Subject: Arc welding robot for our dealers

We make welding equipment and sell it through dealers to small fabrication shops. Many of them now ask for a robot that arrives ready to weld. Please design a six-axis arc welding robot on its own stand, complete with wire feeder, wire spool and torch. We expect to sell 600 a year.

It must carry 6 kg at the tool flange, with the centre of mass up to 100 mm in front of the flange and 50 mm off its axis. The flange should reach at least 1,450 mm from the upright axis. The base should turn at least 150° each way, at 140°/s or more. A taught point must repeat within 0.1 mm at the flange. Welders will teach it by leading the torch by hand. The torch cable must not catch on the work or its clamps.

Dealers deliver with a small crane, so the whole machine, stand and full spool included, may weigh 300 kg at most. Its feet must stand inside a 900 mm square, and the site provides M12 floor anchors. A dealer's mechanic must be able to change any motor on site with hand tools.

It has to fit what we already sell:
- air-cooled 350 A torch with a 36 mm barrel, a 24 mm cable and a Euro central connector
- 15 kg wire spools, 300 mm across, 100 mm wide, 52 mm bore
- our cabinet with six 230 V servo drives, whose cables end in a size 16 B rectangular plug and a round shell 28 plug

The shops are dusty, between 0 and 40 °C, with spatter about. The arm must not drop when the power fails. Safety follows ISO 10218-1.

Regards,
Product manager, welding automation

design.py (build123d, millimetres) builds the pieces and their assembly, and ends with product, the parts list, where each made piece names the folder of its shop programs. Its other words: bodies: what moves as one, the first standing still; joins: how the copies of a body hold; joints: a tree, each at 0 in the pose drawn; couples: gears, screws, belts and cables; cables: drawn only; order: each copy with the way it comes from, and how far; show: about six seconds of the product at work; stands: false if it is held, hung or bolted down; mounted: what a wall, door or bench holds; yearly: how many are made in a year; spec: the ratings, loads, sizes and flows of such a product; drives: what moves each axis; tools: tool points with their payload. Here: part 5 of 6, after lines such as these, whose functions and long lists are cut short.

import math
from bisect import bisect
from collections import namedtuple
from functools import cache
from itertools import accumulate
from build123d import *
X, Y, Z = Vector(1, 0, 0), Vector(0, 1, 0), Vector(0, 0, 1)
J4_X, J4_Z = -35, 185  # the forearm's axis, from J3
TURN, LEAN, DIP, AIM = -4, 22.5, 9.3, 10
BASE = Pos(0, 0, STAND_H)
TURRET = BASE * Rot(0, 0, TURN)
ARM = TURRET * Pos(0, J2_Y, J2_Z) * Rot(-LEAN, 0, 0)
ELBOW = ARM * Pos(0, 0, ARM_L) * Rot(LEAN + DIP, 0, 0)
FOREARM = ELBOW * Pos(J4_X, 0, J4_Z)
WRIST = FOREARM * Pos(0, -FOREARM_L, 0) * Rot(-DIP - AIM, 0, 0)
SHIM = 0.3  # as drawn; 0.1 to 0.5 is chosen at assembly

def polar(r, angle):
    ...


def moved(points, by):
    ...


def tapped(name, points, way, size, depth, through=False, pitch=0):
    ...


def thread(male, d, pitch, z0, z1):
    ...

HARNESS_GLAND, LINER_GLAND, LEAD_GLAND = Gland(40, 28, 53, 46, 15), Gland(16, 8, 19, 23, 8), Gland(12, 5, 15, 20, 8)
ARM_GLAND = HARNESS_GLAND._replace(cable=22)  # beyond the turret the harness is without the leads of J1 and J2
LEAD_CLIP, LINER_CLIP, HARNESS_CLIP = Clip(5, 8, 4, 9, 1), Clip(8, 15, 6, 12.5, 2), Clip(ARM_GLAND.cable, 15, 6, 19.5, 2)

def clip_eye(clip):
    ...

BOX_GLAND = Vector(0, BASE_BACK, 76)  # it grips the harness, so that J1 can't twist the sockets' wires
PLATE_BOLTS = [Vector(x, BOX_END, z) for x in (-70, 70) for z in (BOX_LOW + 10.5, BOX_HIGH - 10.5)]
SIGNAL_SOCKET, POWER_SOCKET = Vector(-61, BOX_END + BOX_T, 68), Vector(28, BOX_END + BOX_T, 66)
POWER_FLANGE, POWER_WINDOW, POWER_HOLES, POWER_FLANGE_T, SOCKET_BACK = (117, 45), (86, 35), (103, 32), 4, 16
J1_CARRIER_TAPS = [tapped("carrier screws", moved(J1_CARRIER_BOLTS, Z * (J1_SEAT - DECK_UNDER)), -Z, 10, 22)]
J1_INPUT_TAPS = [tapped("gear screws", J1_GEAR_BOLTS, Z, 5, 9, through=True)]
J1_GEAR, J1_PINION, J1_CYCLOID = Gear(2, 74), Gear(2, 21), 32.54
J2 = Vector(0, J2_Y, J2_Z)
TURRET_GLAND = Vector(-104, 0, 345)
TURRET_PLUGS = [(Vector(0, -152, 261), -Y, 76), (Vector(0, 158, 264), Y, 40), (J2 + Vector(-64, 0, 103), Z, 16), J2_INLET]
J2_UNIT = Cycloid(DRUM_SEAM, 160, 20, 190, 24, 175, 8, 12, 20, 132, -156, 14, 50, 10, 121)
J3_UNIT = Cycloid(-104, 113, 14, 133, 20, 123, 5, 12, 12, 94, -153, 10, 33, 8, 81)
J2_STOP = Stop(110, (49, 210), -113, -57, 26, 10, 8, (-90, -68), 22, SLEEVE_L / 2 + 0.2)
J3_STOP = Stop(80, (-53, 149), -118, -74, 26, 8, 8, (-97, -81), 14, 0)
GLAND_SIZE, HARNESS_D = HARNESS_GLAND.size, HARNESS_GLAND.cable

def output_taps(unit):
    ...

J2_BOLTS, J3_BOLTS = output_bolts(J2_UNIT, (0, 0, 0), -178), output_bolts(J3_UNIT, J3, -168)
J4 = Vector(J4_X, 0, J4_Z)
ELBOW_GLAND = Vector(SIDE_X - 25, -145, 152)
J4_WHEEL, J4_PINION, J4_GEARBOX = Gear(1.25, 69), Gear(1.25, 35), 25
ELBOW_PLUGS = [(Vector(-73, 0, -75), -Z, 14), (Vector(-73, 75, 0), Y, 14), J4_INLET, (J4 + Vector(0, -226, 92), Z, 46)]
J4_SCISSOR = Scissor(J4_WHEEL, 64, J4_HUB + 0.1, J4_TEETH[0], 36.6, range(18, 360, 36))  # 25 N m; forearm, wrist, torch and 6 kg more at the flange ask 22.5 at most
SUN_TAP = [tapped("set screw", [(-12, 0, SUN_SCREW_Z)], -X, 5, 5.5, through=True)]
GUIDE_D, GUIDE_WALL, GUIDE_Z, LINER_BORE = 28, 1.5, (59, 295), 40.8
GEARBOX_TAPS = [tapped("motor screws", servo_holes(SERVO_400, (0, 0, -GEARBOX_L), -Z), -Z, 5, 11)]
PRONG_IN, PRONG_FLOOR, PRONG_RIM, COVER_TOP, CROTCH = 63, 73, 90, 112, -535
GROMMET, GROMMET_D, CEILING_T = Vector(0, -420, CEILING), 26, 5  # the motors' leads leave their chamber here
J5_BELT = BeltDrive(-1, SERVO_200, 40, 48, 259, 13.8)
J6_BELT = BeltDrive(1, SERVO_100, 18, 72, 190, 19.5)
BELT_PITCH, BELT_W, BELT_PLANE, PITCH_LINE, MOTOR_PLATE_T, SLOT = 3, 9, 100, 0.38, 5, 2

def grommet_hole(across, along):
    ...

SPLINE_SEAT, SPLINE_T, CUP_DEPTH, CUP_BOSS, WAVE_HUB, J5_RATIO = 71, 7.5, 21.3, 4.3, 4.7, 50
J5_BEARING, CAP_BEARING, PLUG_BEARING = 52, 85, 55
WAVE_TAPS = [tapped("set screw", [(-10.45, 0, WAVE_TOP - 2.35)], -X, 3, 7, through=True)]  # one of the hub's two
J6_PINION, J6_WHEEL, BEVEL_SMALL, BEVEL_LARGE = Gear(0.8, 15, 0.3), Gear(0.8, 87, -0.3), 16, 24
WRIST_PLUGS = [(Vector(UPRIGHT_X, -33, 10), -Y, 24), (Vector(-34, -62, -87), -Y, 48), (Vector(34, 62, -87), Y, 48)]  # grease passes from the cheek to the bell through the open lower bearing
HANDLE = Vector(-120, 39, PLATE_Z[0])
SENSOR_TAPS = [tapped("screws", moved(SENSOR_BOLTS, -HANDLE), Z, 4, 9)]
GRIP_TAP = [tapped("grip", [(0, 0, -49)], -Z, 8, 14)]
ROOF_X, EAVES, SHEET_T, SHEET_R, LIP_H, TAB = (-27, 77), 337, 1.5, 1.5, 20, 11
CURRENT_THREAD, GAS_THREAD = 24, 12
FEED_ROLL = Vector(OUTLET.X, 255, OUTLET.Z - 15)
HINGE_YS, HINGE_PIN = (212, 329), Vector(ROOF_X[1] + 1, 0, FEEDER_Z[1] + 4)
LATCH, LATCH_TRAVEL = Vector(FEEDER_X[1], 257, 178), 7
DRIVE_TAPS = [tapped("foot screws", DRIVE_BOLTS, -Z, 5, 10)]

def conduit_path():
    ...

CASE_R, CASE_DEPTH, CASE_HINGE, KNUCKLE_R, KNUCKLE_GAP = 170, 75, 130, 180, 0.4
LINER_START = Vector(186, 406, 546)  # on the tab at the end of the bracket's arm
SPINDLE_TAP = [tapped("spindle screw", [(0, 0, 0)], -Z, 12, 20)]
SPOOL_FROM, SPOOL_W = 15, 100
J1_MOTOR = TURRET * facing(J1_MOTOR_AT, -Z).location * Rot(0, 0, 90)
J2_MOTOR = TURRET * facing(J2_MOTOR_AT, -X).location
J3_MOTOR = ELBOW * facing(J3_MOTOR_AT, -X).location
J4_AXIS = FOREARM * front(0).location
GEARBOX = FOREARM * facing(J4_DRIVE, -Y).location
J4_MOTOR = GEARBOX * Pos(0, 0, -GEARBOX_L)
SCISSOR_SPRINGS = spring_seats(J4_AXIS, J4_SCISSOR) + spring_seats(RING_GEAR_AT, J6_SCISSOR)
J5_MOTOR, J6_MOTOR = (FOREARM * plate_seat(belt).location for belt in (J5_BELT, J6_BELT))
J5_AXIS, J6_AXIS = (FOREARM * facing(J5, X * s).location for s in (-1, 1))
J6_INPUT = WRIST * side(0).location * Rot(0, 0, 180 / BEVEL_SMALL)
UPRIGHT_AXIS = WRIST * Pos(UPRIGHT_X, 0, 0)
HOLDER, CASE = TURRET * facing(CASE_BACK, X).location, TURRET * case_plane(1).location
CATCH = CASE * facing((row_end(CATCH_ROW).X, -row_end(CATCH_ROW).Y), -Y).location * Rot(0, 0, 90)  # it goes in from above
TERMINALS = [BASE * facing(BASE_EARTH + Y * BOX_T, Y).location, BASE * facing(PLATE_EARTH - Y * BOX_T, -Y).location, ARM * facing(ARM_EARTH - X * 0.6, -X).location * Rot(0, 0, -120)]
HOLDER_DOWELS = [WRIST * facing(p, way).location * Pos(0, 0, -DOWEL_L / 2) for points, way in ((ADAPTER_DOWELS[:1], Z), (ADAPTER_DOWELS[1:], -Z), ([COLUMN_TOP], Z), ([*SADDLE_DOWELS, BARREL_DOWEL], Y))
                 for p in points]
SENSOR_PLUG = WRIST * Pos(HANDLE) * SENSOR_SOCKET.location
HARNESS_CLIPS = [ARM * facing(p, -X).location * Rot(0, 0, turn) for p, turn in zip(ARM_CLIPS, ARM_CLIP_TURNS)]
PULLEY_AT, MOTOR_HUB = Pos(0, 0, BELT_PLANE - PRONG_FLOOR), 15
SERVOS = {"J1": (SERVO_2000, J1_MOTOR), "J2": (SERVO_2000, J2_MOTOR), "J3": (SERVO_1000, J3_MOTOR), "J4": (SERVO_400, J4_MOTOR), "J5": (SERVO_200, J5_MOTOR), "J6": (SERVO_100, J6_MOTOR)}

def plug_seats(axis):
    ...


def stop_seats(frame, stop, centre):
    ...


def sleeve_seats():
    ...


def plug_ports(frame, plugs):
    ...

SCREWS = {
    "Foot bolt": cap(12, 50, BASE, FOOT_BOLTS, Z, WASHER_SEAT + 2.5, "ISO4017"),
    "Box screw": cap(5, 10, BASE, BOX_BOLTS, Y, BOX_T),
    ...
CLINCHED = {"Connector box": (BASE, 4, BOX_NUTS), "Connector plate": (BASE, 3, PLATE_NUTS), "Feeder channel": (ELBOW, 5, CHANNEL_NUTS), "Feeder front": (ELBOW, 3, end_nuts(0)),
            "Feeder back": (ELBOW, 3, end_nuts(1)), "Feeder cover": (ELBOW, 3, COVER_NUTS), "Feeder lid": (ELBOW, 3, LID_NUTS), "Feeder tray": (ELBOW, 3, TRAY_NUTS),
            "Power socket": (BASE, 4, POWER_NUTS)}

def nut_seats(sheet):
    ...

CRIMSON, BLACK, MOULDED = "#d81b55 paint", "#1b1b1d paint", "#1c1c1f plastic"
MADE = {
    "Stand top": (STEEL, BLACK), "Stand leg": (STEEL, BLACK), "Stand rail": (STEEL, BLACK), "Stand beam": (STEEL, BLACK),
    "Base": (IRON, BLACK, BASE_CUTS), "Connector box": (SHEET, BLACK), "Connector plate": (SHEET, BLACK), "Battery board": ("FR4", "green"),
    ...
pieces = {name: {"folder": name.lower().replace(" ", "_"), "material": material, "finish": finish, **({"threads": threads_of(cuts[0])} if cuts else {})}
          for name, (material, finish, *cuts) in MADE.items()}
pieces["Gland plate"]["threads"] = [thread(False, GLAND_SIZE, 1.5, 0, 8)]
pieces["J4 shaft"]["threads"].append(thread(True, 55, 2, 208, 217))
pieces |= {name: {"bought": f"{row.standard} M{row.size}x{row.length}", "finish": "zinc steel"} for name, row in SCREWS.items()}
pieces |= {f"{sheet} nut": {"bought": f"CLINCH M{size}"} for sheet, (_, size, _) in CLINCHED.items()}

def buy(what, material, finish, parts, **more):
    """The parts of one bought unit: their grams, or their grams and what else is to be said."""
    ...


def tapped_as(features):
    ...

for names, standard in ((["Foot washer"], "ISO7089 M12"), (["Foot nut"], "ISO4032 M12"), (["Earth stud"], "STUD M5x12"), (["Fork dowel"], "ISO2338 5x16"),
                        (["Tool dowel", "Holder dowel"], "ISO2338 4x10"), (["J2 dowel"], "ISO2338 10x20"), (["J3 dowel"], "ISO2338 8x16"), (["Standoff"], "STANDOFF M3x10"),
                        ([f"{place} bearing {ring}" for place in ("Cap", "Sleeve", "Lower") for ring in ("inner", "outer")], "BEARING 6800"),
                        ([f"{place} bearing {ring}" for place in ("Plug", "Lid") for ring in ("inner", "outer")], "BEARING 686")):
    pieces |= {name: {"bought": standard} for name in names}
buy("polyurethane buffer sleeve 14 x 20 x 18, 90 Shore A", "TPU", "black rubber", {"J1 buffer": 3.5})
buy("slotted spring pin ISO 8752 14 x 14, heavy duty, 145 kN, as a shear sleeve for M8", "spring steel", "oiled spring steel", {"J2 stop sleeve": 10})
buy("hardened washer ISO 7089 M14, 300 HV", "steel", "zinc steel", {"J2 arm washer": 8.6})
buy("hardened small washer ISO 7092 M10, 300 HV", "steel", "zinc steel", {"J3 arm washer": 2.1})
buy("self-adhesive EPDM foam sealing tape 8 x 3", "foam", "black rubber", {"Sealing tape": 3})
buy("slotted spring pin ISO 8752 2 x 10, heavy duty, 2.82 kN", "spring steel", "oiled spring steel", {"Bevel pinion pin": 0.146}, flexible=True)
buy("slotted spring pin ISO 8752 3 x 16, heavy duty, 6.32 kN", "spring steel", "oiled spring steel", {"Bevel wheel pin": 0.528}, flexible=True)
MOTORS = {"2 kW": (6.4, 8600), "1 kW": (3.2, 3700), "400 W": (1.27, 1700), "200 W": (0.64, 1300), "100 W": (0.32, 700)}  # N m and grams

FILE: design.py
for power, (torque, grams) in MOTORS.items():
    buy(f"AC servo motor 230 V {power}, {torque} N m at 3000 rpm, with 24 V brake and absolute encoder", "steel", "#232326 paint",
        {f"{power} stator": round(0.58 * grams), f"{power} rotor": (round(0.2 * grams), {"finish": "steel"}), f"{power} brake": round(0.18 * grams), f"{power} encoder": round(0.04 * grams)})
for axis, (servo, _) in SERVOS.items():
    buy(f"keyed right-angle servo motor plug for power and brake, {servo.flange} frame", "PA6", "black plastic", {f"{axis} plug": round(servo.flange ** 2 / 200)})
    buy(f"keyed right-angle encoder plug, {servo.flange} frame", "PA6", "black plastic", {f"{axis} encoder plug": round(servo.flange ** 2 / 350)})
buy("hollow cycloidal reducer, size 50, 32.54 to 1, 490 N m", "alloy steel", "grey steel",
    {"J1 reducer case": 7400, "J1 reducer carrier": (6200, tapped_as(J1_CARRIER_TAPS)), "J1 reducer input": (800, tapped_as(J1_INPUT_TAPS))})
buy("cycloidal reducer, size 80, 121 to 1, 784 N m", "alloy steel", "grey steel", {"J2 reducer case": 5200, "J2 reducer output": (7200, tapped_as(output_taps(J2_UNIT))), "J2 reducer input": 600})
buy("cycloidal reducer, size 25, 81 to 1, 245 N m", "alloy steel", "grey steel", {"J3 reducer case": 1600, "J3 reducer output": (2500, tapped_as(output_taps(J3_UNIT))), "J3 reducer input": 350})
buy("precision planetary gearbox, 60 frame, 25 to 1, 40 N m, 64 N m peak, 1 arcmin, 16 mm shaft on taper roller bearings for 3.2 kN radial", "alloy steel", "grey steel",
    {"Gearbox case": (1200, tapped_as(GEARBOX_TAPS)), "Gearbox input": (100, tapped_as(SUN_TAP)), "Gearbox output": 170})

buy("strain wave reducer, size 20 cup set with keyed hub, ratio 50, 25 N m", "alloy steel", "bright steel", {"Circular spline": 130, "Flexspline": 56, "Wave generator": (84, tapped_as(WAVE_TAPS))})
buy("crossed roller bearing 70 x 100 x 13, split outer ring, 27.7 kN", "bearing steel", "steel", {"J4 bearing outer": 200, "J4 bearing inner": 150})
buy("crossed roller bearing 60 x 90 x 13, split outer ring, 24.3 kN", "bearing steel", "steel", {"J6 bearing outer": 170, "J6 bearing inner": 130})
buy("thin section ball bearing 60 x 78 x 10, sealed", "bearing steel", "steel", {"J5 bearing outer": 70, "J5 bearing inner": 40})
buy("thin section ball bearing 30 x 42 x 7, sealed", "bearing steel", "steel", {"Cheek bearing outer": 16, "Cheek bearing inner": 10})
for name, sizes, grams in (("J1 seal", "45 x 62 x 8", 16), ("J4 front seal", "85 x 100 x 9", 28), ("J4 rear seal", "50 x 72 x 8", 22), ("J6 inner seal", "45 x 55 x 7", 8), ("J6 outer seal", "70 x 80 x 7", 13)):
    buy(f"rotary shaft seal {sizes}, type A, nbr", "rubber NBR", "black rubber", {name: grams})
for axis, sizes in (("J1", "177 x 2"), ("J2", "155 x 2"), ("J3", "108 x 2"), ("J4", "100 x 2"), ("J6", "90 x 1.5")):
    buy(f"O-ring {sizes}, nbr", "rubber NBR", "black rubber", {f"{axis} O-ring": 1.5})
for name, sizes, grams in (("Cap shim", "13 x 19", 0.3), ("Cheek shim", "36 x 42", 0.8), ("Lower shim", "15 x 19", 0.2), ("Lid shim", "10 x 13", 0.1)):
    buy(f"bearing shim ring {sizes} x {SHIM}", "spring steel", "steel", {name: grams})
for axis, belt in (("J5", J5_BELT), ("J6", J6_BELT)):
    set_screw = [tapped("set screw", [(-belt.servo.shaft / 2 - 5, 0, 4 - MOTOR_HUB)], -X, 4, 5, through=True)]
    buy(f"timing belt round-tooth 3 mm, 9 wide, endless, {belt.teeth * BELT_PITCH} long, {belt.teeth} teeth", "rubber CR", "black rubber", {f"{axis} belt": belt.teeth // 15}, flexible=True)
    buy(f"timing pulley HTD 3M, {belt.small} teeth, 9 mm belt, bore {belt.servo.shaft}, keyway", "aluminium 6061", "aluminium", {f"{axis} motor pulley": (belt.small, tapped_as(set_screw))})
    buy(f"timing pulley HTD 3M, {belt.large} teeth, 9 mm belt, bore 10, keyway", "aluminium 6061", "aluminium", {f"{axis} pulley": round(belt.large ** 2 / 45)})
buy("straight bevel gear, module 1, 16 teeth, hardened teeth lapped in pairs, soft hub", "alloy steel", "steel", {"Bevel pinion": 10})
buy("straight bevel gear, module 1, 24 teeth, hardened teeth lapped in pairs, soft hub", "alloy steel", "steel", {"Bevel wheel": 25})
buy("parallel key DIN 6885 A 10 x 8 x 20", "steel C45", "steel", {"J4 key": 11})
buy("snap ring for a 46 mm shaft, 1.5 thick, groove 44.8 x 1.6", "spring steel", "blackened spring steel", {"J6 snap ring": 4}, flexible=True)
buy("parallel key DIN 6885 A 3 x 3 x 9", "steel C45", "steel", {"Wave key": 0.6})
buy("parallel key DIN 6885 A 3 x 3 x 7", "steel C45", "steel", {"Pulley key": 0.5})
buy("large washer ISO 7093 M4", "steel", "zinc steel", {"Pulley washer": 0.6})
for name, shaft in (("Circlip", 10), ("Wave circlip", 9)):
    buy(f"shaft circlip DIN 471 {shaft} x 1, groove {shaft - 0.4} x 1.1", "spring steel", "blackened spring steel", {name: 0.4}, flexible=True)
buy("slotted lock nut DIN 981 KM 11, M55 x 2", "steel", "steel", {"J4 lock nut": 155}, threads=[thread(False, 55, 2, 0, 11)])
buy("screw plug DIN 908 M8 x 1", "steel", "zinc steel", {f"{link} grease plug": 5 for link in ("Turret", "Elbow", "Wrist")}, threads=[thread(True, 8, 1, 0, -8)])
buy("flat sealing ring DIN 7603 8 x 12 x 1, copper, for M8", "copper", "copper", {f"{link} plug washer": 0.5 for link in ("Turret", "Elbow", "Wrist")})
for gland_type, names, grams in ((HARNESS_GLAND, ("Base gland", "Turret gland", "Elbow gland"), 70), (LINER_GLAND, ("Spool gland", "Feeder gland"), 8), (LEAD_GLAND, ("Lead gland",), 4)):
    buy(f"cable gland M{gland_type.size} x 1.5, nylon", "PA6", "black plastic", dict.fromkeys(names, grams), threads=[thread(True, gland_type.size, 1.5, 0, -gland_type.thread)])
buy("gland lock nut M40 x 1.5", "PA6", "black plastic", {"Gland nut": 10, "Base gland nut": 10}, threads=[thread(False, GLAND_SIZE, 1.5, 0, 9.5)])
buy("gland lock nut M16 x 1.5", "PA6", "black plastic", {"Feeder gland nut": 1}, threads=[thread(False, LINER_GLAND.size, 1.5, 0, 5)])
buy("gland lock nut M12 x 1.5", "PA6", "black plastic", {"Lead gland nut": 0.7}, threads=[thread(False, LEAD_GLAND.size, 1.5, 0, 4)])
buy("domed blanking plug for a 16 mm hole, snap-in", "PA6", "black plastic", {"Blanking plug": 1})
buy("split rubber grommet for a 26 mm hole in a 5 mm wall, four leads", "rubber", "black rubber", {"Fork grommet": 6})
buy("P-clip 5 mm, M4", "stainless steel 304", "steel", {"Elbow clip": 2, "Wrist clip": 2})
buy("P-clip 8 mm, rubber-lined, M6", "steel", "black rubber", {"Liner clip": 8})
buy("P-clip 22 mm, rubber-lined, M6", "steel", "black rubber", {"Harness clip": 19})
buy("insulated ring lug for an M5 stud and 4 mm2", "copper", "yellow plastic", {"Earth terminal": 2})
buy("serrated lock washer DIN 6798 A M5", "spring steel", "zinc steel", {"Earth washer": 0.3})
buy("prevailing torque lock nut DIN 985 M5", "steel", "zinc steel", {"Earth nut": 1.4}, threads=[thread(False, 5, 0.8, 0, 5)])
buy("circular panel socket MIL-C-5015 shell 28, keyed, 37 poles, 500 V 13 A", "aluminium", "#4b5140 paint", {"Base socket": 90})
buy("circular panel socket MIL-C-5015 shell 20, keyed, 8 poles, 500 V 13 A", "aluminium", "#4b5140 paint", {"Feeder socket": 50})
buy("heavy-duty rectangular panel socket 16 B, coded, 500 V, 6 poles 40 A to 6 mm2, 20 poles 16 A, two earth terminals 4 mm2", "aluminium", "#8e9092 paint", {"Power socket": 260})
buy("right-angle sensor plug M12, 12 poles, keyed", "PA6", "black plastic", {"Sensor plug": 5})
buy("welding current panel socket 35-50, 400 A, insulated", "brass", "black plastic", {"Current socket": 120}, threads=[thread(True, CURRENT_THREAD, 1.5, -2, -24)])
buy("panel nut M24 x 1.5, insulating", "PA6", "black plastic", {"Current socket nut": 4}, threads=[thread(False, CURRENT_THREAD, 1.5, 0, 8)])
buy("shielding gas solenoid valve 2/2, 24 V 5 W, closed at rest, 8 bar", "brass", "brass", {"Gas valve": 110}, threads=[thread(True, GAS_THREAD, 1, 0, 18)])
buy("thin nut M12 x 1", "brass", "brass", {"Gas valve nut": 8}, threads=[thread(False, GAS_THREAD, 1, 0, 6)])
buy("detent pin 5 x 30 with ring, stainless, 12 kN double shear", "stainless steel 304", "stainless steel", {"Detent pin": 8})
buy("encoder battery pack 3.6 V, 3 lithium AA cells in a holder with plug", "ABS", "blue plastic", {"Battery pack": 70})
buy("wire spool holder for D300 spools, with friction brake", "PA6", "black plastic", {"Spool spindle": (400, {"material": "steel", "finish": "zinc steel", **tapped_as(SPINDLE_TAP)}),
                                                                                      "Spool hub": (180, {"threads": [thread(True, 50, 3, SPOOL_FROM + SPOOL_W - 3, SPOOL_FROM + SPOOL_W + 13)]})})
buy("prevailing torque lock nut DIN 985 M4", "steel", "zinc steel", {"Case nut": 1}, threads=[thread(False, 4, 0.7, 0, 5)])
buy("spool nut M50 x 3", "PA6", "black plastic", {"Spool nut": 35}, threads=[thread(False, 50, 3, 0, 12)])
buy("welding wire 1.0 mm, 15 kg on a D300 spool", "steel", "copper", {"Wire spool": 15700})
buy("wire drive with geared motor 24 V 80 W, 30 mm rolls", "aluminium", "#2a2a2c paint",
    {"Wire drive": (2300, tapped_as([f._replace(points=moved(f.points, Z * SHEET_T)) for f in DRIVE_TAPS])), "Feed roll": (110, {"material": "steel", "finish": "steel"})})
buy("cabinet hinge 36 x 40, die-cast", "zinc", BLACK, {"Roof hinge leaf": 14, "Lid hinge leaf": 11})
buy("flush slide latch, snap-in, spring loaded", "PA6", "black plastic", {"Latch frame": 7, "Latch slider": 4})
buy("Euro central connector socket, 500 A", "brass", "black plastic", {"Euro socket": 210}, threads=[thread(True, 33, 2, 4, 18)])
buy("Euro central connector plug with kink guard, 500 A", "PA6", "black plastic", {"Euro plug": 330}, threads=[thread(False, 33, 2, 8, 18)])
buy("corrugated conduit NW 36", "TPE", "black plastic", {"Conduit": 220})
buy("conduit fitting NW 36, M40 x 1.5, with a gripping insert for 28 mm", "PA6", "black plastic", {"Conduit fitting": 30}, threads=[thread(True, GLAND_SIZE, 1.5, 0, -13)])
buy("six-axis force sensor 24 V for hand guiding, hollow, with the grip's contacts on its M12 socket", "aluminium", "#8e9092 paint", {"Force sensor base": (200, tapped_as(SENSOR_TAPS)), "Force sensor head": (250, {"finish": CRIMSON, **tapped_as(GRIP_TAP)})})
buy("guiding grip 32 x 110 with three-position enabling switch and emergency stop, two contacts each, hollow M8 stud", "PA6", "yellow plastic",
    {"Grip": (110, {"threads": [thread(True, 8, 1.25, -49, -37)]}), "Stop button": (15, {"finish": "red plastic"})})
buy("robot MIG torch 350 A, air cooled, 45 degree neck, with shock sensor", "brass", "brass",
    {"Torch connector": (120, {"material": "PA6", "finish": "black plastic"}), "Torch barrel": 520, "Torch shock sensor": (300, {"material": "aluminium", "finish": "aluminium"}),
     "Torch bellows": (30, {"material": "rubber", "finish": "black rubber"}), "Torch block": 270, "Torch neck": (200, {"material": "copper", "finish": "black rubber"}),
     "Torch nozzle": (110, {"material": "copper", "finish": "copper"}), "Torch hose": (10, {"material": "silicone", "finish": "#a9a9a6 plastic"})})

COPIES = {"Stand leg": 4, "Stand foot": 4, "Foot washer": 16, "Foot nut": 8, "Standoff": 4, **{name: len(row.seats) for name, row in SCREWS.items()},
          **{f"{sheet} nut": len(nut_seats(sheet)) for sheet in CLINCHED},
          **dict.fromkeys(["Stand rail", "Stand beam", "Box side", "2 kW stator", "2 kW rotor", "2 kW brake", "2 kW encoder", "J2 stop block", "J3 stop block",
                           "Earth washer", "Liner clip", "Harness clip", "Gland nut", "Lead gland", "Lead gland nut", "Roof hinge leaf", "Lid hinge leaf", "Pulley key", "Pulley washer",
                           "Sleeve bearing outer", "Sleeve bearing inner"], 2),
          **dict.fromkeys(["Turret grease plug", "Elbow grease plug", "Turret plug washer", "Elbow plug washer", "J2 stop sleeve"], 4),
          **dict.fromkeys(["Wrist grease plug", "Wrist plug washer"], len(WRIST_PLUGS)),
          "Earth terminal": len(TERMINALS), "J2 arm washer": len(J2_BOLTS), "J3 arm washer": len(J3_BOLTS), "Scissor spring": len(SCISSOR_SPRINGS), "Holder dowel": len(HOLDER_DOWELS)}


def copies(names):
    """The copies of the pieces in a comma-separated list; a name with a number, or a group, stands for itself."""
    return [copy for name in names.split(", ") for copy in ([f"{name}-{k + 1}" for k in range(COPIES.get(name, 1))] if name in pieces else [name])]


def some(name, first, last):
    return ", ".join(copies(name)[first - 1:last])


J4_SPRINGS, J6_SPRINGS = some("Scissor spring", 1, len(J4_SCISSOR.angles)), some("Scissor spring", len(J4_SCISSOR.angles) + 1, len(SCISSOR_SPRINGS))


def motor_parts(power, number=1, parts=("stator", "brake", "encoder")):
    return ", ".join(f"{power} {part}-{number}" for part in parts)


def whole_motor(power, number=1):
    return motor_parts(power, number, ("stator", "rotor", "brake", "encoder"))


bodies = {name: copies(names) for name, names in {
    "base": "Base",
    "turret": f"Turret, J1 reducer case, J1 O-ring, J1 case screw, Cable tube, {motor_parts('2 kW', 1)}, {motor_parts('2 kW', 2)}, J1 plug, J2 plug, J1 motor screw, J2 motor screw, "
              "J2 reducer case, J2 O-ring, J2 flange screw, J2 stop block, J2 stop screw, Turret grease plug, Gland plate, Gland plate screw, Turret gland, Motor hood, Hood screw, "
              "J2 motor cap, J2 cap screw, Spool bracket, Spool bracket screw, Spool case, Case screw, Case pin, Case nut, Spool spindle, Spindle screw, Spool gland, Turret plug washer, "
              "J1 encoder plug, J2 encoder plug, J2 stop sleeve",
    "spool lid": "Spool lid",
    "catch": "Detent pin",
    "J1 centre gear": "J1 centre gear, J1 reducer input, J1 gear screw, J1 seal",
    "J1 rotor": "2 kW rotor-1, J1 pinion, J1 set screw",
    "J2 rotor": "2 kW rotor-2, J2 reducer input",
    "spool": "Spool hub, Wire spool, Spool nut",
    "lower arm": "Lower arm, J2 reducer output, J3 reducer output, J2 arm bolt, J3 arm bolt, Dress pack screw, Harness clip, Harness clip screw, Liner clip, Liner clip screw, "
                 "J2 arm washer, J3 arm washer, J2 dowel, J3 dowel, Earth terminal-3, Earth washer-2, Arm earth screw",
    "elbow": f"Elbow housing, J3 reducer case, J3 O-ring, J3 flange screw, {motor_parts('1 kW')}, J3 plug, J3 motor screw, J3 stop block, J3 stop screw, Elbow grease plug, J3 motor cap, "
             f"J3 cap screw, {motor_parts('400 W')}, J4 plug, J4 motor screw, Gearbox case, Gearbox screw, J4 ring, J4 ring screw, J4 front seal, J4 rear seal, J4 bearing outer, "
             "Elbow side cover, Side cover screw, Elbow gland, Gland nut, Elbow rear cover, Rear cover screw, Conduit fitting, Elbow clip, Elbow clip screw, Feeder bracket, "
             "Feeder bracket screw, Feeder channel, Channel screw, Feeder tray, Tray screw, Feeder front, Feeder back, Feeder cover, Roof screw, Wall screw, Roof hinge leaf, "
             "Roof hinge screw, Wire drive, Drive screw, Feeder socket, Feeder socket screw, Euro socket, Outlet screw, Euro plug, Conduit, Elbow plug washer, J4 O-ring, "
             "Feeder channel nut, Feeder front nut, Feeder back nut, Feeder cover nut, Feeder gland, Feeder gland nut, Current socket, Current socket nut, Gas valve, Gas valve nut, "
             "J3 encoder plug, J4 encoder plug, Lead gland, Lead gland nut, Feeder tray nut, Blanking plug, Feeder foot, J4 guide tube",
    "feeder lid": "Feeder lid, Feeder lid nut, Lid hinge leaf, Lid hinge screw, Latch frame",
    "latch": "Latch slider",
    "feed roll": "Feed roll",
    "J3 rotor": "1 kW rotor, J3 reducer input",
    "J4 rotor": "400 W rotor, Gearbox input, J4 set screw",
    "J4 pinion": "Gearbox output, J4 pinion",
    "forearm": "Forearm, J4 shaft, J4 bearing inner, J4 key, J4 wheel, J4 lock nut, J4 liner, Fork dowel, Fork screw, Left belt cover, Left cover screw, Right belt cover, Right cover screw, "
               f"J5 motor plate, {motor_parts('200 W')}, J5 plug, J5 motor screw, J5 plate screw, J5 belt, J6 motor plate, {motor_parts('100 W')}, J6 plug, J6 motor screw, J6 plate screw, "
               "J6 belt, J5 carrier, Carrier screw, J5 bearing inner, Circular spline, Spline screw, J5 cap, Cap bearing outer, J6 sleeve, Sleeve screw, Cheek bearing inner, Sleeve bearing outer, "
               f"Fork grommet, Cap shim, J5 encoder plug, J6 encoder plug, J4 scissor wheel, {J4_SPRINGS}",
    "J5 rotor": "200 W rotor, J5 motor pulley, J5 pulley set screw",
    "J6 rotor": "100 W rotor, J6 motor pulley, J6 pulley set screw",
    "J5 input": "J5 shaft, Wave generator, Wave key, Wave circlip, Wave set screw, Cap bearing inner, Plug bearing inner, J5 pulley, Pulley key-1, Pulley washer-1, J5 end screw with thread lock",
    "J6 input": "J6 shaft, Bevel pinion, Bevel pinion pin, Sleeve bearing inner, J6 pulley, Pulley key-2, Pulley washer-2, J6 end screw with thread lock",
    "wrist": "Wrist body, J5 bearing outer, Flexspline, J5 plug ring, Cup screw, Plug bearing outer, Cheek bearing outer, Lower bearing outer, Lid bearing outer, Cheek lid, Lid screw, "
             "Wrist grease plug, Wrist clip, Wrist clip screw, J6 inner seal, J6 bearing outer, Bearing retainer, Retainer screw with thread lock, J6 outer seal, J6 O-ring, Wrist plug washer, "
             "Cheek shim, Lower shim, Lid shim",
    "J6 pinion": "J6 pinion shaft, Bevel wheel, Bevel wheel pin, Lower bearing inner, Circlip, Lid bearing inner",
    "flange": "Tool flange, J6 bearing inner, J6 ring gear, J6 liner, Ring gear screw, Tool dowel, Tool plate, Tool screw, Force sensor base, Force sensor head, Sensor screw, Grip, Stop button, Torch adapter, "
              "Holder disc, Holder screw, Holder column, Column screw, Clamp saddle, Saddle screw, Clamp cap, Clamp screw, Torch connector, Torch barrel, Torch shock sensor, Torch bellows, "
              f"Torch block, Torch neck, Torch nozzle, Torch hose, J6 scissor wheel, {J6_SPRINGS}, J6 snap ring, Sensor plug, Holder dowel",
}.items()}


def spot(frame, point=(0, 0, 0)):
    return tuple((frame * Pos(point)).position)


def heading(frame, way):
    return tuple((frame * Pos(way)).position - frame.position)


def hinge(name, on, moves, frame, point=(0, 0, 0), way=Z, travel=None, **more):
    return {"name": name, "type": "hinge", "on": on, "moves": moves, "at": spot(frame, point), "axis": heading(frame, way), **({"range": travel} if travel else {}), **more}


def idler(body, on, frame):
    return hinge(body, on, body, frame)


LID_SWING, CATCH_FREES, CATCH_TRAVEL = 204, 27, 38
J3_POSE, J5_POSE = LEAN + DIP, 90 - DIP - AIM
joints = [
    hinge("J1", "base", "turret", TURRET, Z * 200, Z, (-165 - TURN, 165 - TURN)),
    hinge("J2", "turret", "lower arm", ARM, X * -112, X, (LEAN - 70, LEAN + 95)),
    hinge("J3", "lower arm", "elbow", ELBOW, X * -114, X, (-80 - J3_POSE, 80 - J3_POSE)),
    hinge("J4", "elbow", "forearm", FOREARM, Y * -251, -Y, (-155, 155)),  # the limits of J4 to J6 are the controller's; J1 to J3 have hard stops beyond theirs
    hinge("J5", "forearm", "wrist", WRIST, (0, 0, 0), X, (-120 - J5_POSE, 130 - J5_POSE)),
    hinge("J6", "wrist", "flange", WRIST, Z * -107, Z, (-360, 360)),  # while the guiding handle is plugged in, which a bridge in its socket, missing in the bridge plug, tells the controller, the limits are the 150 degrees each way that its lead gives
    idler("J1 centre gear", "turret", TURRET * Pos(Z * 210)), idler("J1 rotor", "turret", J1_MOTOR), idler("J2 rotor", "turret", J2_MOTOR), idler("J3 rotor", "elbow", J3_MOTOR),
    idler("J4 pinion", "elbow", GEARBOX), idler("J4 rotor", "elbow", J4_MOTOR), idler("J5 input", "forearm", J5_AXIS * Pos(Z * CAP_BEARING)), idler("J5 rotor", "forearm", J5_MOTOR),
    idler("J6 pinion", "wrist", UPRIGHT_AXIS), idler("J6 input", "wrist", J6_AXIS * Pos(Z * PRONG_FLOOR)), idler("J6 rotor", "forearm", J6_MOTOR),
    hinge("wire feed", "elbow", "feed roll", ELBOW, FEED_ROLL, X),
    hinge("spool", "turret", "spool", HOLDER, Z * 60, holds_by=copies("Spool hub, Spool spindle")),
    # The spool's lid opens past flat until it leans on its case; on the way it is held by hand
    hinge("spool lid", "turret", "spool lid", CASE, X * KNUCKLE_R, Y, (0, LID_SWING), holds_by="hand", after={"catch": CATCH_FREES}),
    {"name": "catch", "type": "slide", "on": "turret", "moves": "catch", "at": spot(CATCH), "axis": heading(CATCH, Z), "range": (0, CATCH_TRAVEL), "loose": True,
     "holds_by": copies("Detent pin, Spool case")},
    hinge("feeder lid", "elbow", "feeder lid", ELBOW, HINGE_PIN + Y * LATCH.Y, -Y, (0, 120), holds_by="hand", after={"latch": LATCH_TRAVEL}),
    # A spring inside the bought latch shuts it
    {"name": "latch", "type": "slide", "on": "feeder lid", "moves": "latch", "at": spot(ELBOW, LATCH), "axis": heading(ELBOW, Z), "range": (0, LATCH_TRAVEL), "holds_by": "hand"},
]


def couple(follows, drive, ratio, between, **more):
    return {"follows": follows, "drive": drive, **({"ratio": ratio} if ratio else {}), "between": copies(between), **more}


couples = [
    couple("J1 centre gear", "J1", J1_CYCLOID, "J1 reducer input, J1 reducer carrier", unit=True),
    couple("J1 rotor", "J1 centre gear", J1_GEAR.teeth / J1_PINION.teeth, "J1 pinion, J1 centre gear"),
    couple("J2 rotor", "J2", -J2_UNIT.ratio, "J2 reducer input, J2 reducer output", unit=True),
    couple("J3 rotor", "J3", J3_UNIT.ratio, "J3 reducer input, J3 reducer output", unit=True),
    couple("J4 pinion", "J4", -J4_WHEEL.teeth / J4_PINION.teeth, "J4 pinion, J4 wheel"),
    couple("J4 rotor", "J4 pinion", J4_GEARBOX, "Gearbox input, Gearbox output", unit=True),
    couple("J5 input", "J5", J5_RATIO, "Wave generator, Flexspline", unit=True),
    couple("J5 rotor", "J5 input", None, "J5 motor pulley, J5 pulley", belt="J5 belt-1"),
    couple("J6 pinion", "J6", -J6_WHEEL.teeth / J6_PINION.teeth, "J6 pinion shaft, J6 ring gear"),
    couple("J6 input", "J6 pinion", -BEVEL_LARGE / BEVEL_SMALL, "Bevel pinion, Bevel wheel"),
    couple("J6 rotor", "J6 input", None, "J6 motor pulley, J6 pulley", belt="J6 belt-1"),
]
drives = [{"joint": joint, "by": copies(motor_parts(power, number, ("stator", "rotor"))), "rated": rated, "peak": peak, "speed": speed, "brake": True, **({"with": "J5"} if joint == "J6" else {})}
          for joint, power, number, rated, peak, speed in (("J1", "2 kW", 1, 490, 1225, 157), ("J2", "2 kW", 2, 650, 1600, 143), ("J3", "1 kW", 1, 215, 540, 222), ("J4", "400 W", 1, 50, 120, 342),
                                                           ("J5", "200 W", 1, 25, 56, 300), ("J6", "100 W", 1, 9, 20, 504))]
drives.append({"joint": "wire feed", "by": copies("Wire drive, Feed roll"), "rated": 3, "peak": 6, "speed": 1400, "brake": False})


def joined(how, *pairs):
    """Each copy of the first piece to the second, or copy by copy."""
    return [[a, b, how] for first, second in pairs for a, b in zip(copies(first), copies(second) * len(copies(first)))]


joins = [
    *joined("weld", ("Stand leg, Stand beam", "Stand top"), ("Stand rail, Stand rail", "Stand leg"), ("Feeder front, Feeder back, Feeder foot", "Feeder tray"), ("Stand foot", "Stand leg"), ("Box side", "Connector box")),
    *joined("glue", ("Sealing tape", "Connector plate"), ("J4 pinion", "Gearbox output"), ("J5 bearing inner", "J5 carrier"), ("Cheek bearing inner", "J6 sleeve")),
    *joined("press", ("J1 stop pin", "Base"), ("Standoff, Earth stud", "Connector plate"), ("Cable tube", "Turret"), ("J1 seal", "J1 centre gear"), ("J4 front seal", "J4 ring"),
            ("J4 rear seal", "Elbow housing"), ("Fork dowel", "J4 shaft"), ("J6 inner seal", "Wrist body"), ("J6 outer seal", "Bearing retainer"), ("Tool dowel", "Tool flange"),
            ("Bevel pinion pin", "J6 shaft"), ("Bevel wheel pin", "J6 pinion shaft"), *((f"{sheet} nut", sheet) for sheet in CLINCHED if sheet in MADE),
            ("Power socket nut", "Connector plate"), ("J1 buffer", "J1 stop pin"), ("J2 stop sleeve", "Turret"), ("J2 dowel", "J2 reducer output"), ("J3 dowel", "J3 reducer output"),
            ("J4 guide tube", "Conduit fitting"), (some("Holder dowel", 1, 2), "Torch adapter"), ("Holder dowel-3", "Holder column"), (some("Holder dowel", 4, 6), "Clamp saddle"),
            ("J5 bearing outer, Cheek bearing outer", "Wrist body"), ("Sleeve bearing outer", "J6 sleeve"), ("Cap bearing inner, Plug bearing inner", "J5 shaft"),
            ("Sleeve bearing inner", "J6 shaft"), ("Lower bearing inner, Lid bearing inner", "J6 pinion shaft"),
            ("J2 reducer input", "2 kW rotor-2"), ("J3 reducer input", "1 kW rotor"), ("Sensor plug", "Force sensor base"),
            *((f"{axis} plug, {axis} encoder plug", brake) for axis, brake in zip(SERVOS, copies("2 kW brake, 1 kW brake, 400 W brake, 200 W brake, 100 W brake")))),
    *joined("snap", ("Latch frame", "Feeder lid"), ("Conduit", "Euro plug"), ("Conduit", "Conduit fitting"), ("J4 liner", "J4 shaft"), ("J6 liner", "J6 ring gear"),
            ("Fork grommet", "Forearm"), ("Blanking plug", "Feeder front")),
]


def put(names, frame=None, way=Z, travel=100, **more):
    return {"put": copies(names), **({"from": heading(frame, way), "travel": travel} if frame else {}), **more}


def along_axes(name, seats, travel):
    """The copies go in along their own axes, those that look the same way together."""
    ways = {}
    for copy, seat in zip(copies(name), seats):
        ways.setdefault(tuple(round(v, 6) for v in heading(seat, Z)), []).append(copy)
    return [{"put": group, "from": way, "travel": travel} for way, group in ways.items()]


def screwed(*names):
    return [step for name in names for step in along_axes(name, SCREWS[name].seats, SCREWS[name].length + 2)]


def with_nuts(sheet):
    return [put(sheet), *along_axes(f"{sheet} nut", nut_seats(sheet), 4)]


def greased(link, frame, plugs):
    return [step for name in ("plug washer", "grease plug") for step in along_axes(f"{link} {name}", plug_ports(frame, plugs), 15)]


def each(name, seats, travel, way=Z):
    return [put(copy, seat, way, travel) for copy, seat in zip(copies(name), seats)]


def group(name, *steps):
    return {"group": name, "steps": list(steps)}


def bearing(place, number=1):
    return f"{place} bearing outer-{number}, {place} bearing inner-{number}"


def plugged(axis):
    return put(f"{axis} plug, {axis} encoder plug", SERVOS[axis][1], -Z, 8)


# Motor and gearbox flanges, the cheek lid, the J5 cap and the J6 ring gear go on with liquid sealant; grease is then pumped into each gear room by one port, with the other open
# The J5 strain wave set is packed with its grease before the cap goes on. The harness is threaded with its contacts crimped on, and these then click into their plugs and sockets
# The J2 and J3 input gears go on their motors first, and each belt is slipped on with its large pulley and tightened by the plate's slots
order = [
    group("stand", put("Stand top"), put("Stand beam", BASE, -Z, 80), put("Stand leg", BASE, -Z, 80), put("Stand rail", BASE, -Z, 200), put("Stand foot", BASE, -Z, 20)),
    group("J1 reducer", put("J1 reducer case, J1 reducer carrier, J1 reducer input"), put("J1 O-ring", TURRET, Z, 30), put("J1 centre gear", TURRET, Z, 30), *screwed("J1 gear screw"),
          put("J1 seal", TURRET, Z, 20)),
    group("J1 motor", put(whole_motor("2 kW", 1)), put("J1 pinion", J1_MOTOR, Z, 60), *screwed("J1 set screw")),
    group("J2 motor", put(whole_motor("2 kW", 2))),
    group("base", put("Base"), put("J1 stop pin", BASE, Z, 40), put("J1 buffer", BASE, Z, 25)),
    group("column", put("Turret"), put("Cable tube", TURRET, -Z, 80), put("@J1 reducer", TURRET, -Z, 140), *screwed("J1 case screw"), put("@base", BASE, -Z, 90), *screwed("J1 carrier screw")),
    put("@stand"), put("@column", BASE, Z, 20),
    put(", ".join(copies("Foot washer")[:8]), BASE, Z, 10), *screwed("Foot bolt"), put(", ".join(copies("Foot washer")[8:]), BASE, -Z, 20), put("Foot nut", BASE, -Z, 20),
    put("@J1 motor", TURRET, Z, 380), *screwed("J1 motor screw"), plugged("J1"),
    group("J2 reducer", put("J2 reducer case, J2 reducer output, J2 reducer input"), put("J2 O-ring", TURRET, X, 120), put("J2 dowel", ARM, -X, 15)),
    put("@J2 reducer", TURRET, -X, 130), *screwed("J2 flange screw"), put("@J2 motor", TURRET, X, 170), *screwed("J2 motor screw"), plugged("J2"),
    put("Lower arm", ARM, -X, 70), put("J2 arm washer", ARM, -X, 70), *screwed("J2 arm bolt", "Dress pack screw"), put("Harness clip, Liner clip", ARM, -X, 70),
    *screwed("Harness clip screw", "Liner clip screw"), put("Earth washer-2", ARM, -X, 70), put("Earth terminal-3", ARM, -X, 70), *screwed("Arm earth screw"),
    *along_axes("J2 stop sleeve", sleeve_seats(), 10), *each("J2 stop block", stop_seats(TURRET, J2_STOP, J2), 15), *screwed("J2 stop screw"), *greased("Turret", TURRET, TURRET_PLUGS),

    group("J3 reducer", put("J3 reducer case, J3 reducer output, J3 reducer input"), put("J3 O-ring", ELBOW, X, 70), put("J3 dowel", ARM, -X, 15)),
    group("J4 drive", put("Gearbox case, Gearbox input, Gearbox output"), put("J4 pinion", GEARBOX, Z, 40), put(whole_motor("400 W"), GEARBOX, -Z, 40), *screwed("J4 motor screw"),
          put("J4 set screw", GEARBOX, -X, 26)),
    group("J4 shaft", put("J4 shaft"), put("Fork dowel", J4_AXIS, Z, 15), put("J4 liner", J4_AXIS, -Z, 100), put(bearing("J4"), J4_AXIS, -Z, 80), put("J4 key", J4_AXIS, X, 15),
          put("J4 wheel", J4_AXIS, -Z, 70), put(J4_SPRINGS, J4_AXIS, -Z, 10), put("J4 scissor wheel", J4_AXIS, -Z, 45), put("J4 lock nut", J4_AXIS, -Z, 40)),
    group("J4 ring", put("J4 ring"), put("J4 front seal", J4_AXIS, Z, 15), put("J4 O-ring", J4_AXIS, -Z, 10)),
    group("elbow", put("Elbow housing"), put("@J3 reducer", ELBOW, -X, 70), *screwed("J3 flange screw"), put(whole_motor("1 kW"), ELBOW, X, 120), *screwed("J3 motor screw"), plugged("J3"),
          put("J4 rear seal", ELBOW, Y, 130), put("@J4 shaft", ELBOW, -Y, 90), put("@J4 ring", ELBOW, -Y, 40), *screwed("J4 ring screw"), put("@J4 drive", ELBOW, Y, 170),
          *screwed("Gearbox screw"), plugged("J4"), *greased("Elbow", ELBOW, ELBOW_PLUGS)),
    put("@elbow", ELBOW, X, 70), put("J3 arm washer", ARM, -X, 60), *screwed("J3 arm bolt"), *each("J3 stop block", stop_seats(ELBOW, J3_STOP, (0, 0, 0)), 15), *screwed("J3 stop screw"),
    put("Forearm", FOREARM, -Y, 20), *screwed("Fork screw"), put("Fork grommet", FOREARM, -Z, 12),

    group("J6 pinion", put("J6 pinion shaft"), put(bearing("Lower"), WRIST, Z, 140), put("Circlip", WRIST, Z, 130), put("Bevel wheel", WRIST, Z, 50), put("Bevel wheel pin", WRIST, X, 20),
          put(bearing("Lid"), WRIST, Z, 10)),
    group("flange", put("Tool flange"), put("Tool dowel", WRIST, -Z, 10), put(bearing("J6"), WRIST, Z, 20), put("J6 ring gear", WRIST, Z, 10), *screwed("Ring gear screw"),
          put(J6_SPRINGS, WRIST, Z, 10), put("J6 scissor wheel", WRIST, Z, 20), put("J6 snap ring", WRIST, Z, 20), put("J6 liner", WRIST, Z, 60)),
    group("retainer", put("Bearing retainer"), put("J6 outer seal", WRIST, -Z, 15), put("J6 O-ring", WRIST, Z, 10)),
    group("cheek lid", put("Cheek lid"), put("Lid shim", WRIST, -Z, 10)),
    group("wrist", put("Wrist body"), put("J6 inner seal", WRIST, -Z, 40), put("Lower shim", WRIST, Z, 135), put("@J6 pinion", WRIST, Z, 150), put("@cheek lid", WRIST, Z, 15), *screwed("Lid screw"), put("@flange", WRIST, -Z, 40),
          put("@retainer", WRIST, -Z, 30), *screwed("Retainer screw with thread lock"), put(bearing("J5"), WRIST, -X, 15), put("Cheek shim", WRIST, X, 15),
          put(bearing("Cheek"), WRIST, X, 15), *greased("Wrist", WRIST, WRIST_PLUGS), put("Wrist clip", WRIST, -Y, 10), *screwed("Wrist clip screw")),
    put("@wrist", FOREARM, -Y, 160), put("J5 carrier", J5_AXIS, Z, 45), *screwed("Carrier screw"),
    group("J5 input", put("J5 shaft"), put("Wave key", J5_AXIS, X, 10), put("Wave generator", J5_AXIS, -Z, 40), put("Wave circlip", J5_AXIS, -Z, 20), *screwed("Wave set screw"),
          put(bearing("Plug"), J5_AXIS, -Z, 10), put(bearing("Cap"), J5_AXIS, Z, 20)),
    group("J5 cap", put("J5 cap"), put("Cap shim", J5_AXIS, -Z, 15)),
    put("Flexspline", J5_AXIS, Z, 50), put("J5 plug ring", J5_AXIS, Z, 50), *screwed("Cup screw"), put("Circular spline", J5_AXIS, Z, 25), put("@J5 input", J5_AXIS, Z, 40),
    put("@J5 cap", J5_AXIS, Z, 30), *screwed("Spline screw"),
    group("J6 shaft", put("J6 shaft"), put(bearing("Sleeve", 1), J6_AXIS, -Z, 25), put("Bevel pinion", J6_AXIS, -Z, 20), put("Bevel pinion pin", J6_INPUT, X, 15)),
    group("J6 sleeve", put("J6 sleeve"), put("@J6 shaft", J6_AXIS, -Z, 55), put(bearing("Sleeve", 2), J6_AXIS, Z, 20)),
    put("@J6 sleeve", J6_AXIS, Z, 50), *screwed("Sleeve screw"),
    *[step for number, (axis, power, frame) in enumerate((("J5", "200 W", J5_AXIS), ("J6", "100 W", J6_INPUT)), 1) for step in (
        put(f"Pulley key-{number}", frame, X, 10), put(f"{axis} pulley", frame, Z, 20), put(f"Pulley washer-{number}", frame, Z, 10), *screwed(f"{axis} end screw with thread lock"),
        group(f"{axis} motor", put(whole_motor(power)), put(f"{axis} motor plate", frame, Z, 40), *screwed(f"{axis} motor screw"), put(f"{axis} motor pulley", frame, Z, 30),
              *screwed(f"{axis} pulley set screw"), plugged(axis)),
        put(f"@{axis} motor", frame, Z, 150), put(f"{axis} belt", in_place="wound"), *screwed(f"{axis} plate screw"))],
    put("Left belt cover", FOREARM, X, 25), *screwed("Left cover screw"), put("Right belt cover", FOREARM, -X, 25), *screwed("Right cover screw"),

    group("connector plate", *with_nuts("Connector plate"), put("Power socket nut", BASE, -Y, 4), put("Sealing tape", BASE, -Y, 10),
          put("Standoff, Earth stud", BASE, Y, 15), put("Earth terminal-2", BASE, -Y, 15), put("Earth nut", BASE, -Y, 15),
          put("Battery board", BASE, -Y, 10), *screwed("Board screw"), put("Battery pack", BASE, -Y, 10), *screwed("Battery screw"), put("Base socket", BASE, Y, 25), *screwed("Socket screw"),
          put("Power socket", BASE, Y, 25), *screwed("Power socket screw")),
    group("connector box", put("Connector box"), *[put(nut, path=[(0, -4, 0), (0, 0, 16 if p.Z < BOX_GLAND.Z else -16), (0, 20, 0)]) for nut, p in zip(copies("Connector box nut"), PLATE_BOLTS)],
          put("Box side-1", BASE, -X, 10), put("Box side-2", BASE, X, 10), put("Base gland", BASE, -Y, 20), put("Base gland nut", BASE, Y, 20)),
    put("@connector box", BASE, Y, 55), put("Box screw", BASE, Y, 130), put("Earth terminal-1", BASE, Y, 20), put("Earth washer-1", BASE, Y, 20), *screwed("Earth screw"),
    put("@connector plate", BASE, Y, 30), *screwed("Plate screw"),
    group("gland plate", put("Gland plate"), put("Turret gland", TURRET, -X, 20)), put("@gland plate", TURRET, -X, 15), *screwed("Gland plate screw"),
    put("Motor hood", TURRET, Z, 250), *screwed("Hood screw"), put("J2 motor cap", TURRET, X, 130), *screwed("J2 cap screw"), put("J3 motor cap", ELBOW, X, 100), *screwed("J3 cap screw"),
    group("side cover", put("Elbow side cover"), put("Elbow gland", ELBOW, -X, 20), put("Gland nut-1", ELBOW, X, 30)), put("@side cover", ELBOW, -X, 10), *screwed("Side cover screw"),
    group("rear cover", put("Elbow rear cover"), put("Conduit fitting", ELBOW, Y, 100), put("Gland nut-2", ELBOW, -Y, 30), put("Lead gland-1", ELBOW, Y, 100), put("Lead gland nut-1", ELBOW, -Y, 30),
          put("J4 guide tube", ELBOW, -Y, 30)),
    put("@rear cover", ELBOW, Y, 225), *screwed("Rear cover screw"),
    put("Elbow clip", ELBOW, Z, 10), *screwed("Elbow clip screw"),

    group("spool bracket", put("Spool bracket"), put("Spool gland", TURRET, Y, 15)), put("@spool bracket", TURRET, X, 40), *screwed("Spool bracket screw"),
    put("Spool case", TURRET, X, 40), *screwed("Case screw"), put("Spool spindle, Spool hub", TURRET, X, 80), *screwed("Spindle screw"),
    put("Wire spool", TURRET, X, 120), put("Spool nut", TURRET, X, 20), put("Spool lid", TURRET, X, 70),
    *screwed("Case pin"), *each("Case nut", SCREWS["Case pin"].seats, 15, -Z), put("Detent pin", CATCH, Z, CATCH_TRAVEL),
    *[group(sheet, *with_nuts(sheet)) for sheet in ("Feeder channel", "Feeder front", "Feeder back", "Feeder cover")],
    put("Feeder bracket", ELBOW, Z, 10), *screwed("Feeder bracket screw"), put("@Feeder channel", ELBOW, Z, 10), *screwed("Channel screw"),
    group("feeder", *with_nuts("Feeder tray"), put("Feeder foot", ELBOW, -Z, 20), put("@Feeder front", ELBOW, -Y, 20), put("@Feeder back", ELBOW, Y, 20), put("Wire drive, Feed roll", ELBOW, Z, 250), *screwed("Drive screw"),
          put("Euro socket", ELBOW, -Y, 60), *screwed("Outlet screw"), put("Feeder socket", ELBOW, Y, 25), *screwed("Feeder socket screw"),
          put("Feeder gland, Current socket", ELBOW, Y, 45), put("Feeder gland nut, Current socket nut, Gas valve", ELBOW, -Y, 42), put("Gas valve nut", ELBOW, Y, 20),
          put("Lead gland-2, Blanking plug", ELBOW, -Y, 15), put("Lead gland nut-2", ELBOW, Y, 15)),
    put("@feeder", ELBOW, Z, 20), *screwed("Tray screw"), put("@Feeder cover", ELBOW, Z - X, 30), *screwed("Roof screw", "Wall screw"),
    group("feeder lid", *with_nuts("Feeder lid"), put("Latch frame, Latch slider", ELBOW, -X, 20)), put("@feeder lid", path=[heading(ELBOW, way) for way in (Z * 8, X * 60)]),
    put("Roof hinge leaf-1, Lid hinge leaf-1", ELBOW, Z, 15), put("Roof hinge leaf-2, Lid hinge leaf-2", ELBOW, Z, 15), *screwed("Roof hinge screw", "Lid hinge screw"),
    put("Euro plug", ELBOW, -Y, 15), put("Conduit", in_place="threaded"),

    group("handle", put("Tool plate"), put("Force sensor base, Force sensor head", WRIST, -Z, 10), *screwed("Sensor screw"), put("Grip, Stop button", WRIST, -Z, 20), put("Sensor plug", SENSOR_PLUG, Z, 10)),
    group("adapter", put("Torch adapter"), put("Holder dowel-1", WRIST, Z, 10), put("Holder dowel-2", WRIST, -Z, 10)),
    put("@handle", WRIST, -Z, 15), *screwed("Tool screw"), put("@adapter", WRIST, -Z, 10),

    group("holder", put("Holder column"), put("Holder dowel-3", WRIST, Z, 10), put("Holder disc", WRIST, Z, 10), *screwed("Column screw")), put("@holder", WRIST, -Z, 10), *screwed("Holder screw"),
    group("saddle", put("Clamp saddle"), put(some("Holder dowel", 4, 6), WRIST, Y, 15)), put("@saddle", WRIST, -Y, 20), *screwed("Saddle screw"),
    put("Torch connector, Torch barrel, Torch shock sensor, Torch bellows, Torch block, Torch neck, Torch nozzle, Torch hose", WRIST, -Y, 80), put("Clamp cap", WRIST, -Y, 30), *screwed("Clamp screw"),
]

FRAMES = {"base": BASE, "turret": TURRET, "lower arm": ARM, "elbow": ELBOW, "forearm": FOREARM, "wrist": WRIST, "flange": WRIST}


def on(body, *points):
    """Points of a cable's way, in the body's frame; a pair is a point and the cable's heading there."""
    return [(body, Vector(spot(FRAMES[body], p[0])), Vector(heading(FRAMES[body], p[1]))) if len(p := tuple(q)) == 2 else (body, Vector(spot(FRAMES[body], p)), None) for q in points]


def cable(d, *runs, finish="black rubber"):
    way = [point for run in runs for point in run]
    chords = [(b[1] - a[1]).normalized() for a, b in zip(way, way[1:])]
    return {"d": d, "finish": finish, "through": [[body, tuple(point), tuple((along or before + after).normalized())]
                                                  for (body, point, along), before, after in zip(way, chords[:1] + chords, chords + chords[-1:])]}


def motor_leads(axis, body, sizes, way):
    """The power and brake lead, and the encoder lead, from their plugs to the harness; way takes the plug's side, 1 or -1."""
    reach = 0.16 * SERVOS[axis][0].flange
    return [cable(d, [(body, Vector(spot(seat, (reach, 0, -reach))), Vector(heading(seat, X)))], *way(s), finish=finish)
            for seat, d, s, finish in zip(plug_seats(axis), sizes, (1, -1), ("#d9701e plastic", "#2f7a3c plastic"))]


def to_elbow(side, s):
    """Through its own hole in the grommet, and back through J4 outside the torch cable's guide tube."""
    hole, (x, z) = GROMMET + grommet_hole(side, s), polar((GUIDE_D + LINER_BORE) / 4, -25 if s > 0 else -55)
    return (on("forearm", (hole + Z * (CEILING_T + 2.5), -Z), (hole - Z * 2.5, -Z), (side * 11, hole.Y + 5, 21), (side * 21, hole.Y + 26, z + 14), (side * (x + 3), -345, z), ((side * x, -298, z), Y)),
            on("elbow", (J4 + (side * x, -182, z), Y), (J4_X - 4 + side * x, -140, J4_Z + z - 15), (-66, -116 + side * 5, 151 + z), (-125, -122 + side * 5, 149 + z),
               (HARNESS_END + (0, side * 6, s * 3), -X)))


def leaving(seat, point=(0, 0, 0), way=Z):
    """A cable's point and heading on a terminal or in a clip."""
    return Vector(spot(seat, point)), Vector(heading(seat, way))


def through_clip(seat, clip):
    """Up the lower arm."""
    return [("lower arm", *leaving(seat, clip_eye(clip) + Y * s * clip.width / 2, -Y)) for s in (1, -1)]


def through_j1(s):
    """The power bundle (1) or the signal bundle (-1), loose in its braid. A coil in the base's hollow gives it over 0.9 m in which to take up J1's twist"""
    z, coil = 52 + 10 * s, ((150, 108), (195, 116), (240, 116), (285, 116), (330, 116), (375, 114), (420, 106))
    return cable(BUNDLE_D, on("base", (BOX_GLAND + (0, -GLAND_NOSE, 6 * s), -Y), (-28, 108, z + 20 - 2 * s), *[(*polar(r, a), z + 14 - 6 * min(k, 4)) for k, (a, r) in enumerate(coil)],
                              (-4, 82 + 4 * s, z - 4), (-22, 38 + 6 * s, z + 16), ((-9 * s, 0, 135), Z)),
                 on("turret", ((-9 * s, 0, 255), Z), (HARNESS_FORK + X * -6 * s, Z - X / 4)))


def round_handle(r, angle, z):
    return HANDLE + Vector(*polar(r, angle), z)


BUNDLE_D, EARTH_BRANCH = 16, Vector(-199, 0, 160)  # the arm's earth lead leaves the harness here
HARNESS_START, HARNESS_FORK, HARNESS_END = BOX_GLAND + Y * 16, Vector(-3, 0, 285), ELBOW_GLAND + X * 40
GLAND_NOSE = HARNESS_GLAND.height + 2
LINER_MOUTH, WIRE_OFF = LINER_START + (0, -34, 10), 58.5  # the wire leaves the spool at that angle
EARTH = "#9db52a plastic"
hose_path = conduit_path()
# Supply, from the cabinet, which is left out:
#   230 V three-phase from six servo drives, by the power socket and the harness to the power plugs:
#     J1 and J2 30 A peak (2.5 mm2, on the six 40 A pins); J3 15 A (1.5 mm2) and J4 to J6 8, 5 and 3 A (0.5 mm2), on twelve of the 16 A pins.
#   Protective earth by the power socket's two terminals to the base's earth screw and the plate's stud, by the harness to the lower arm's earth screw,
#     and in each power lead to the motor's frame, which earths its link.
#   24 V, 4 A from the safety relay to the six drives' brake outputs, and from each by a pin of its own, in its motor's lead, to that brake; one pin is their return.
#     A drive opens its brake only while it holds torque, and sets it when it trips; a key switch in the cabinet frees one axis at a time.
#     The stop buttons on cabinet, pendant and guiding handle cut the drives and this rail.
#   5 V, 1 A from the drives, by the signal socket and the harness to the six encoder plugs, with their RS-485 pairs.
#   3.6 V, 1 mA from the battery pack, by the battery board and the signal socket's pins to the six encoders.
#   24 V, 0.3 A from the cabinet's I/O, by the signal socket, the harness and the gland in the elbow's rear cover to the force sensor's plug, with its RS-485 pair.
#     Two test lines run the same way to the grip, and two channels each come back from its enabling switch and its stop button to the safety relay.
#   24 V by the feeder's socket: 4 A to the wire drive, 0.2 A to the gas valve; the shock sensor's contact comes back by the torch's control lead.
#   350 A by the current socket and 50 mm2 of cable, and 15 l/min of gas by the valve and its hose, to the Euro socket and on through the torch cable.
#   Sockets, wire drive, spool hub and the torch's barrel are insulated as sold, so that the arm carries no welding current.
cables = [
    *[cable(BUNDLE_D, on("base", (p - Y * SOCKET_BACK, -Y), (HARNESS_START + X * math.copysign(6, p.X), -Y))) for p in (SIGNAL_SOCKET, POWER_SOCKET)],
    cable(HARNESS_D, on("base", (HARNESS_START, -Y), (BOX_GLAND - Y * GLAND_NOSE, -Y))),
    through_j1(1), through_j1(-1),
    cable(ARM_GLAND.cable, on("turret", (HARNESS_FORK, Z - X / 4), (-34, 0, 329), (TURRET_GLAND + X * 14, -X), (TURRET_GLAND - X * (8 + GLAND_NOSE), -X), (-208, 34, 346), (-218, 106, 326), (-216, 124, 254),
                        (-224, 52, 214), (-234, -20, 278), (-238, -50, 370)),
          on("lower arm", (-240, 80, -44), (-215, 28, 4)), through_clip(HARNESS_CLIPS[0], HARNESS_CLIP), on("lower arm", EARTH_BRANCH, (-204, 0, 320), (-190, -9, 530)),
          through_clip(HARNESS_CLIPS[1], HARNESS_CLIP), on("lower arm", (-202, 20, 655), (-243, 29, 706)),
          on("elbow", (-298, 63, 71), (-351, 41, 104), (-383, -11, 130), (-380, -76, 146), (-337, -127, 152), (ELBOW_GLAND - X * GLAND_NOSE, X), (HARNESS_END, X))),
    *motor_leads("J1", "turret", (10, 7), lambda s: [on("turret", (-s * 50, 42, 495), (-s * 46, 16, 460), (-s * 28, 8, 380), (HARNESS_FORK + (-s * 5, 5, 2), -Z))]),
    *motor_leads("J2", "turret", (10, 7), lambda s: [on("turret", (204, -100, 495 - s * 44), (172, -76, 495 - s * 28), ((110, -76, 495 - s * 22), -X), (62, -68, 480 - s * 14),
                                                        (34, -38 - s * 6, 420), (HARNESS_FORK + (5, -s * 5, 2), -Z))]),
    *motor_leads("J3", "elbow", (8, 6), lambda s: [on("elbow", (96, -36, -s * 28), (72, -52, -s * 17), ((25, -52, -s * 12), -X), (-10, -62, 14 - s * 10), (-26, -104 - s * 6, 74),
                                                      (-56, -140 - s * 6, 124), (-120, -148 - s * 6, 138), (HARNESS_END + (0, -s * 6, -6), -X))]),
    *motor_leads("J4", "elbow", (6, 6), lambda s: [on("elbow", (-128, -9, J4_Z + s * 22), (-140, -32, J4_Z + s * 18), (-141, -95, J4_Z + s * 12), (-152, -130, 168 + s * 6), (HARNESS_END + (0, s * 6, 7), -X))]),
    *motor_leads("J5", "forearm", (6, 6), lambda s: [on("forearm", (27, -394 + s * 4, 80 - s * 17), (12, -414 + s * 6, 71 - s * 5)), *to_elbow(1, s)]),
    *motor_leads("J6", "forearm", (5, 5), lambda s: [on("forearm", (-17, -444 + s * 3, 74 + s * 11), (-8, -428 + s * 5, 67 + s * 4)), *to_elbow(-1, s)]),
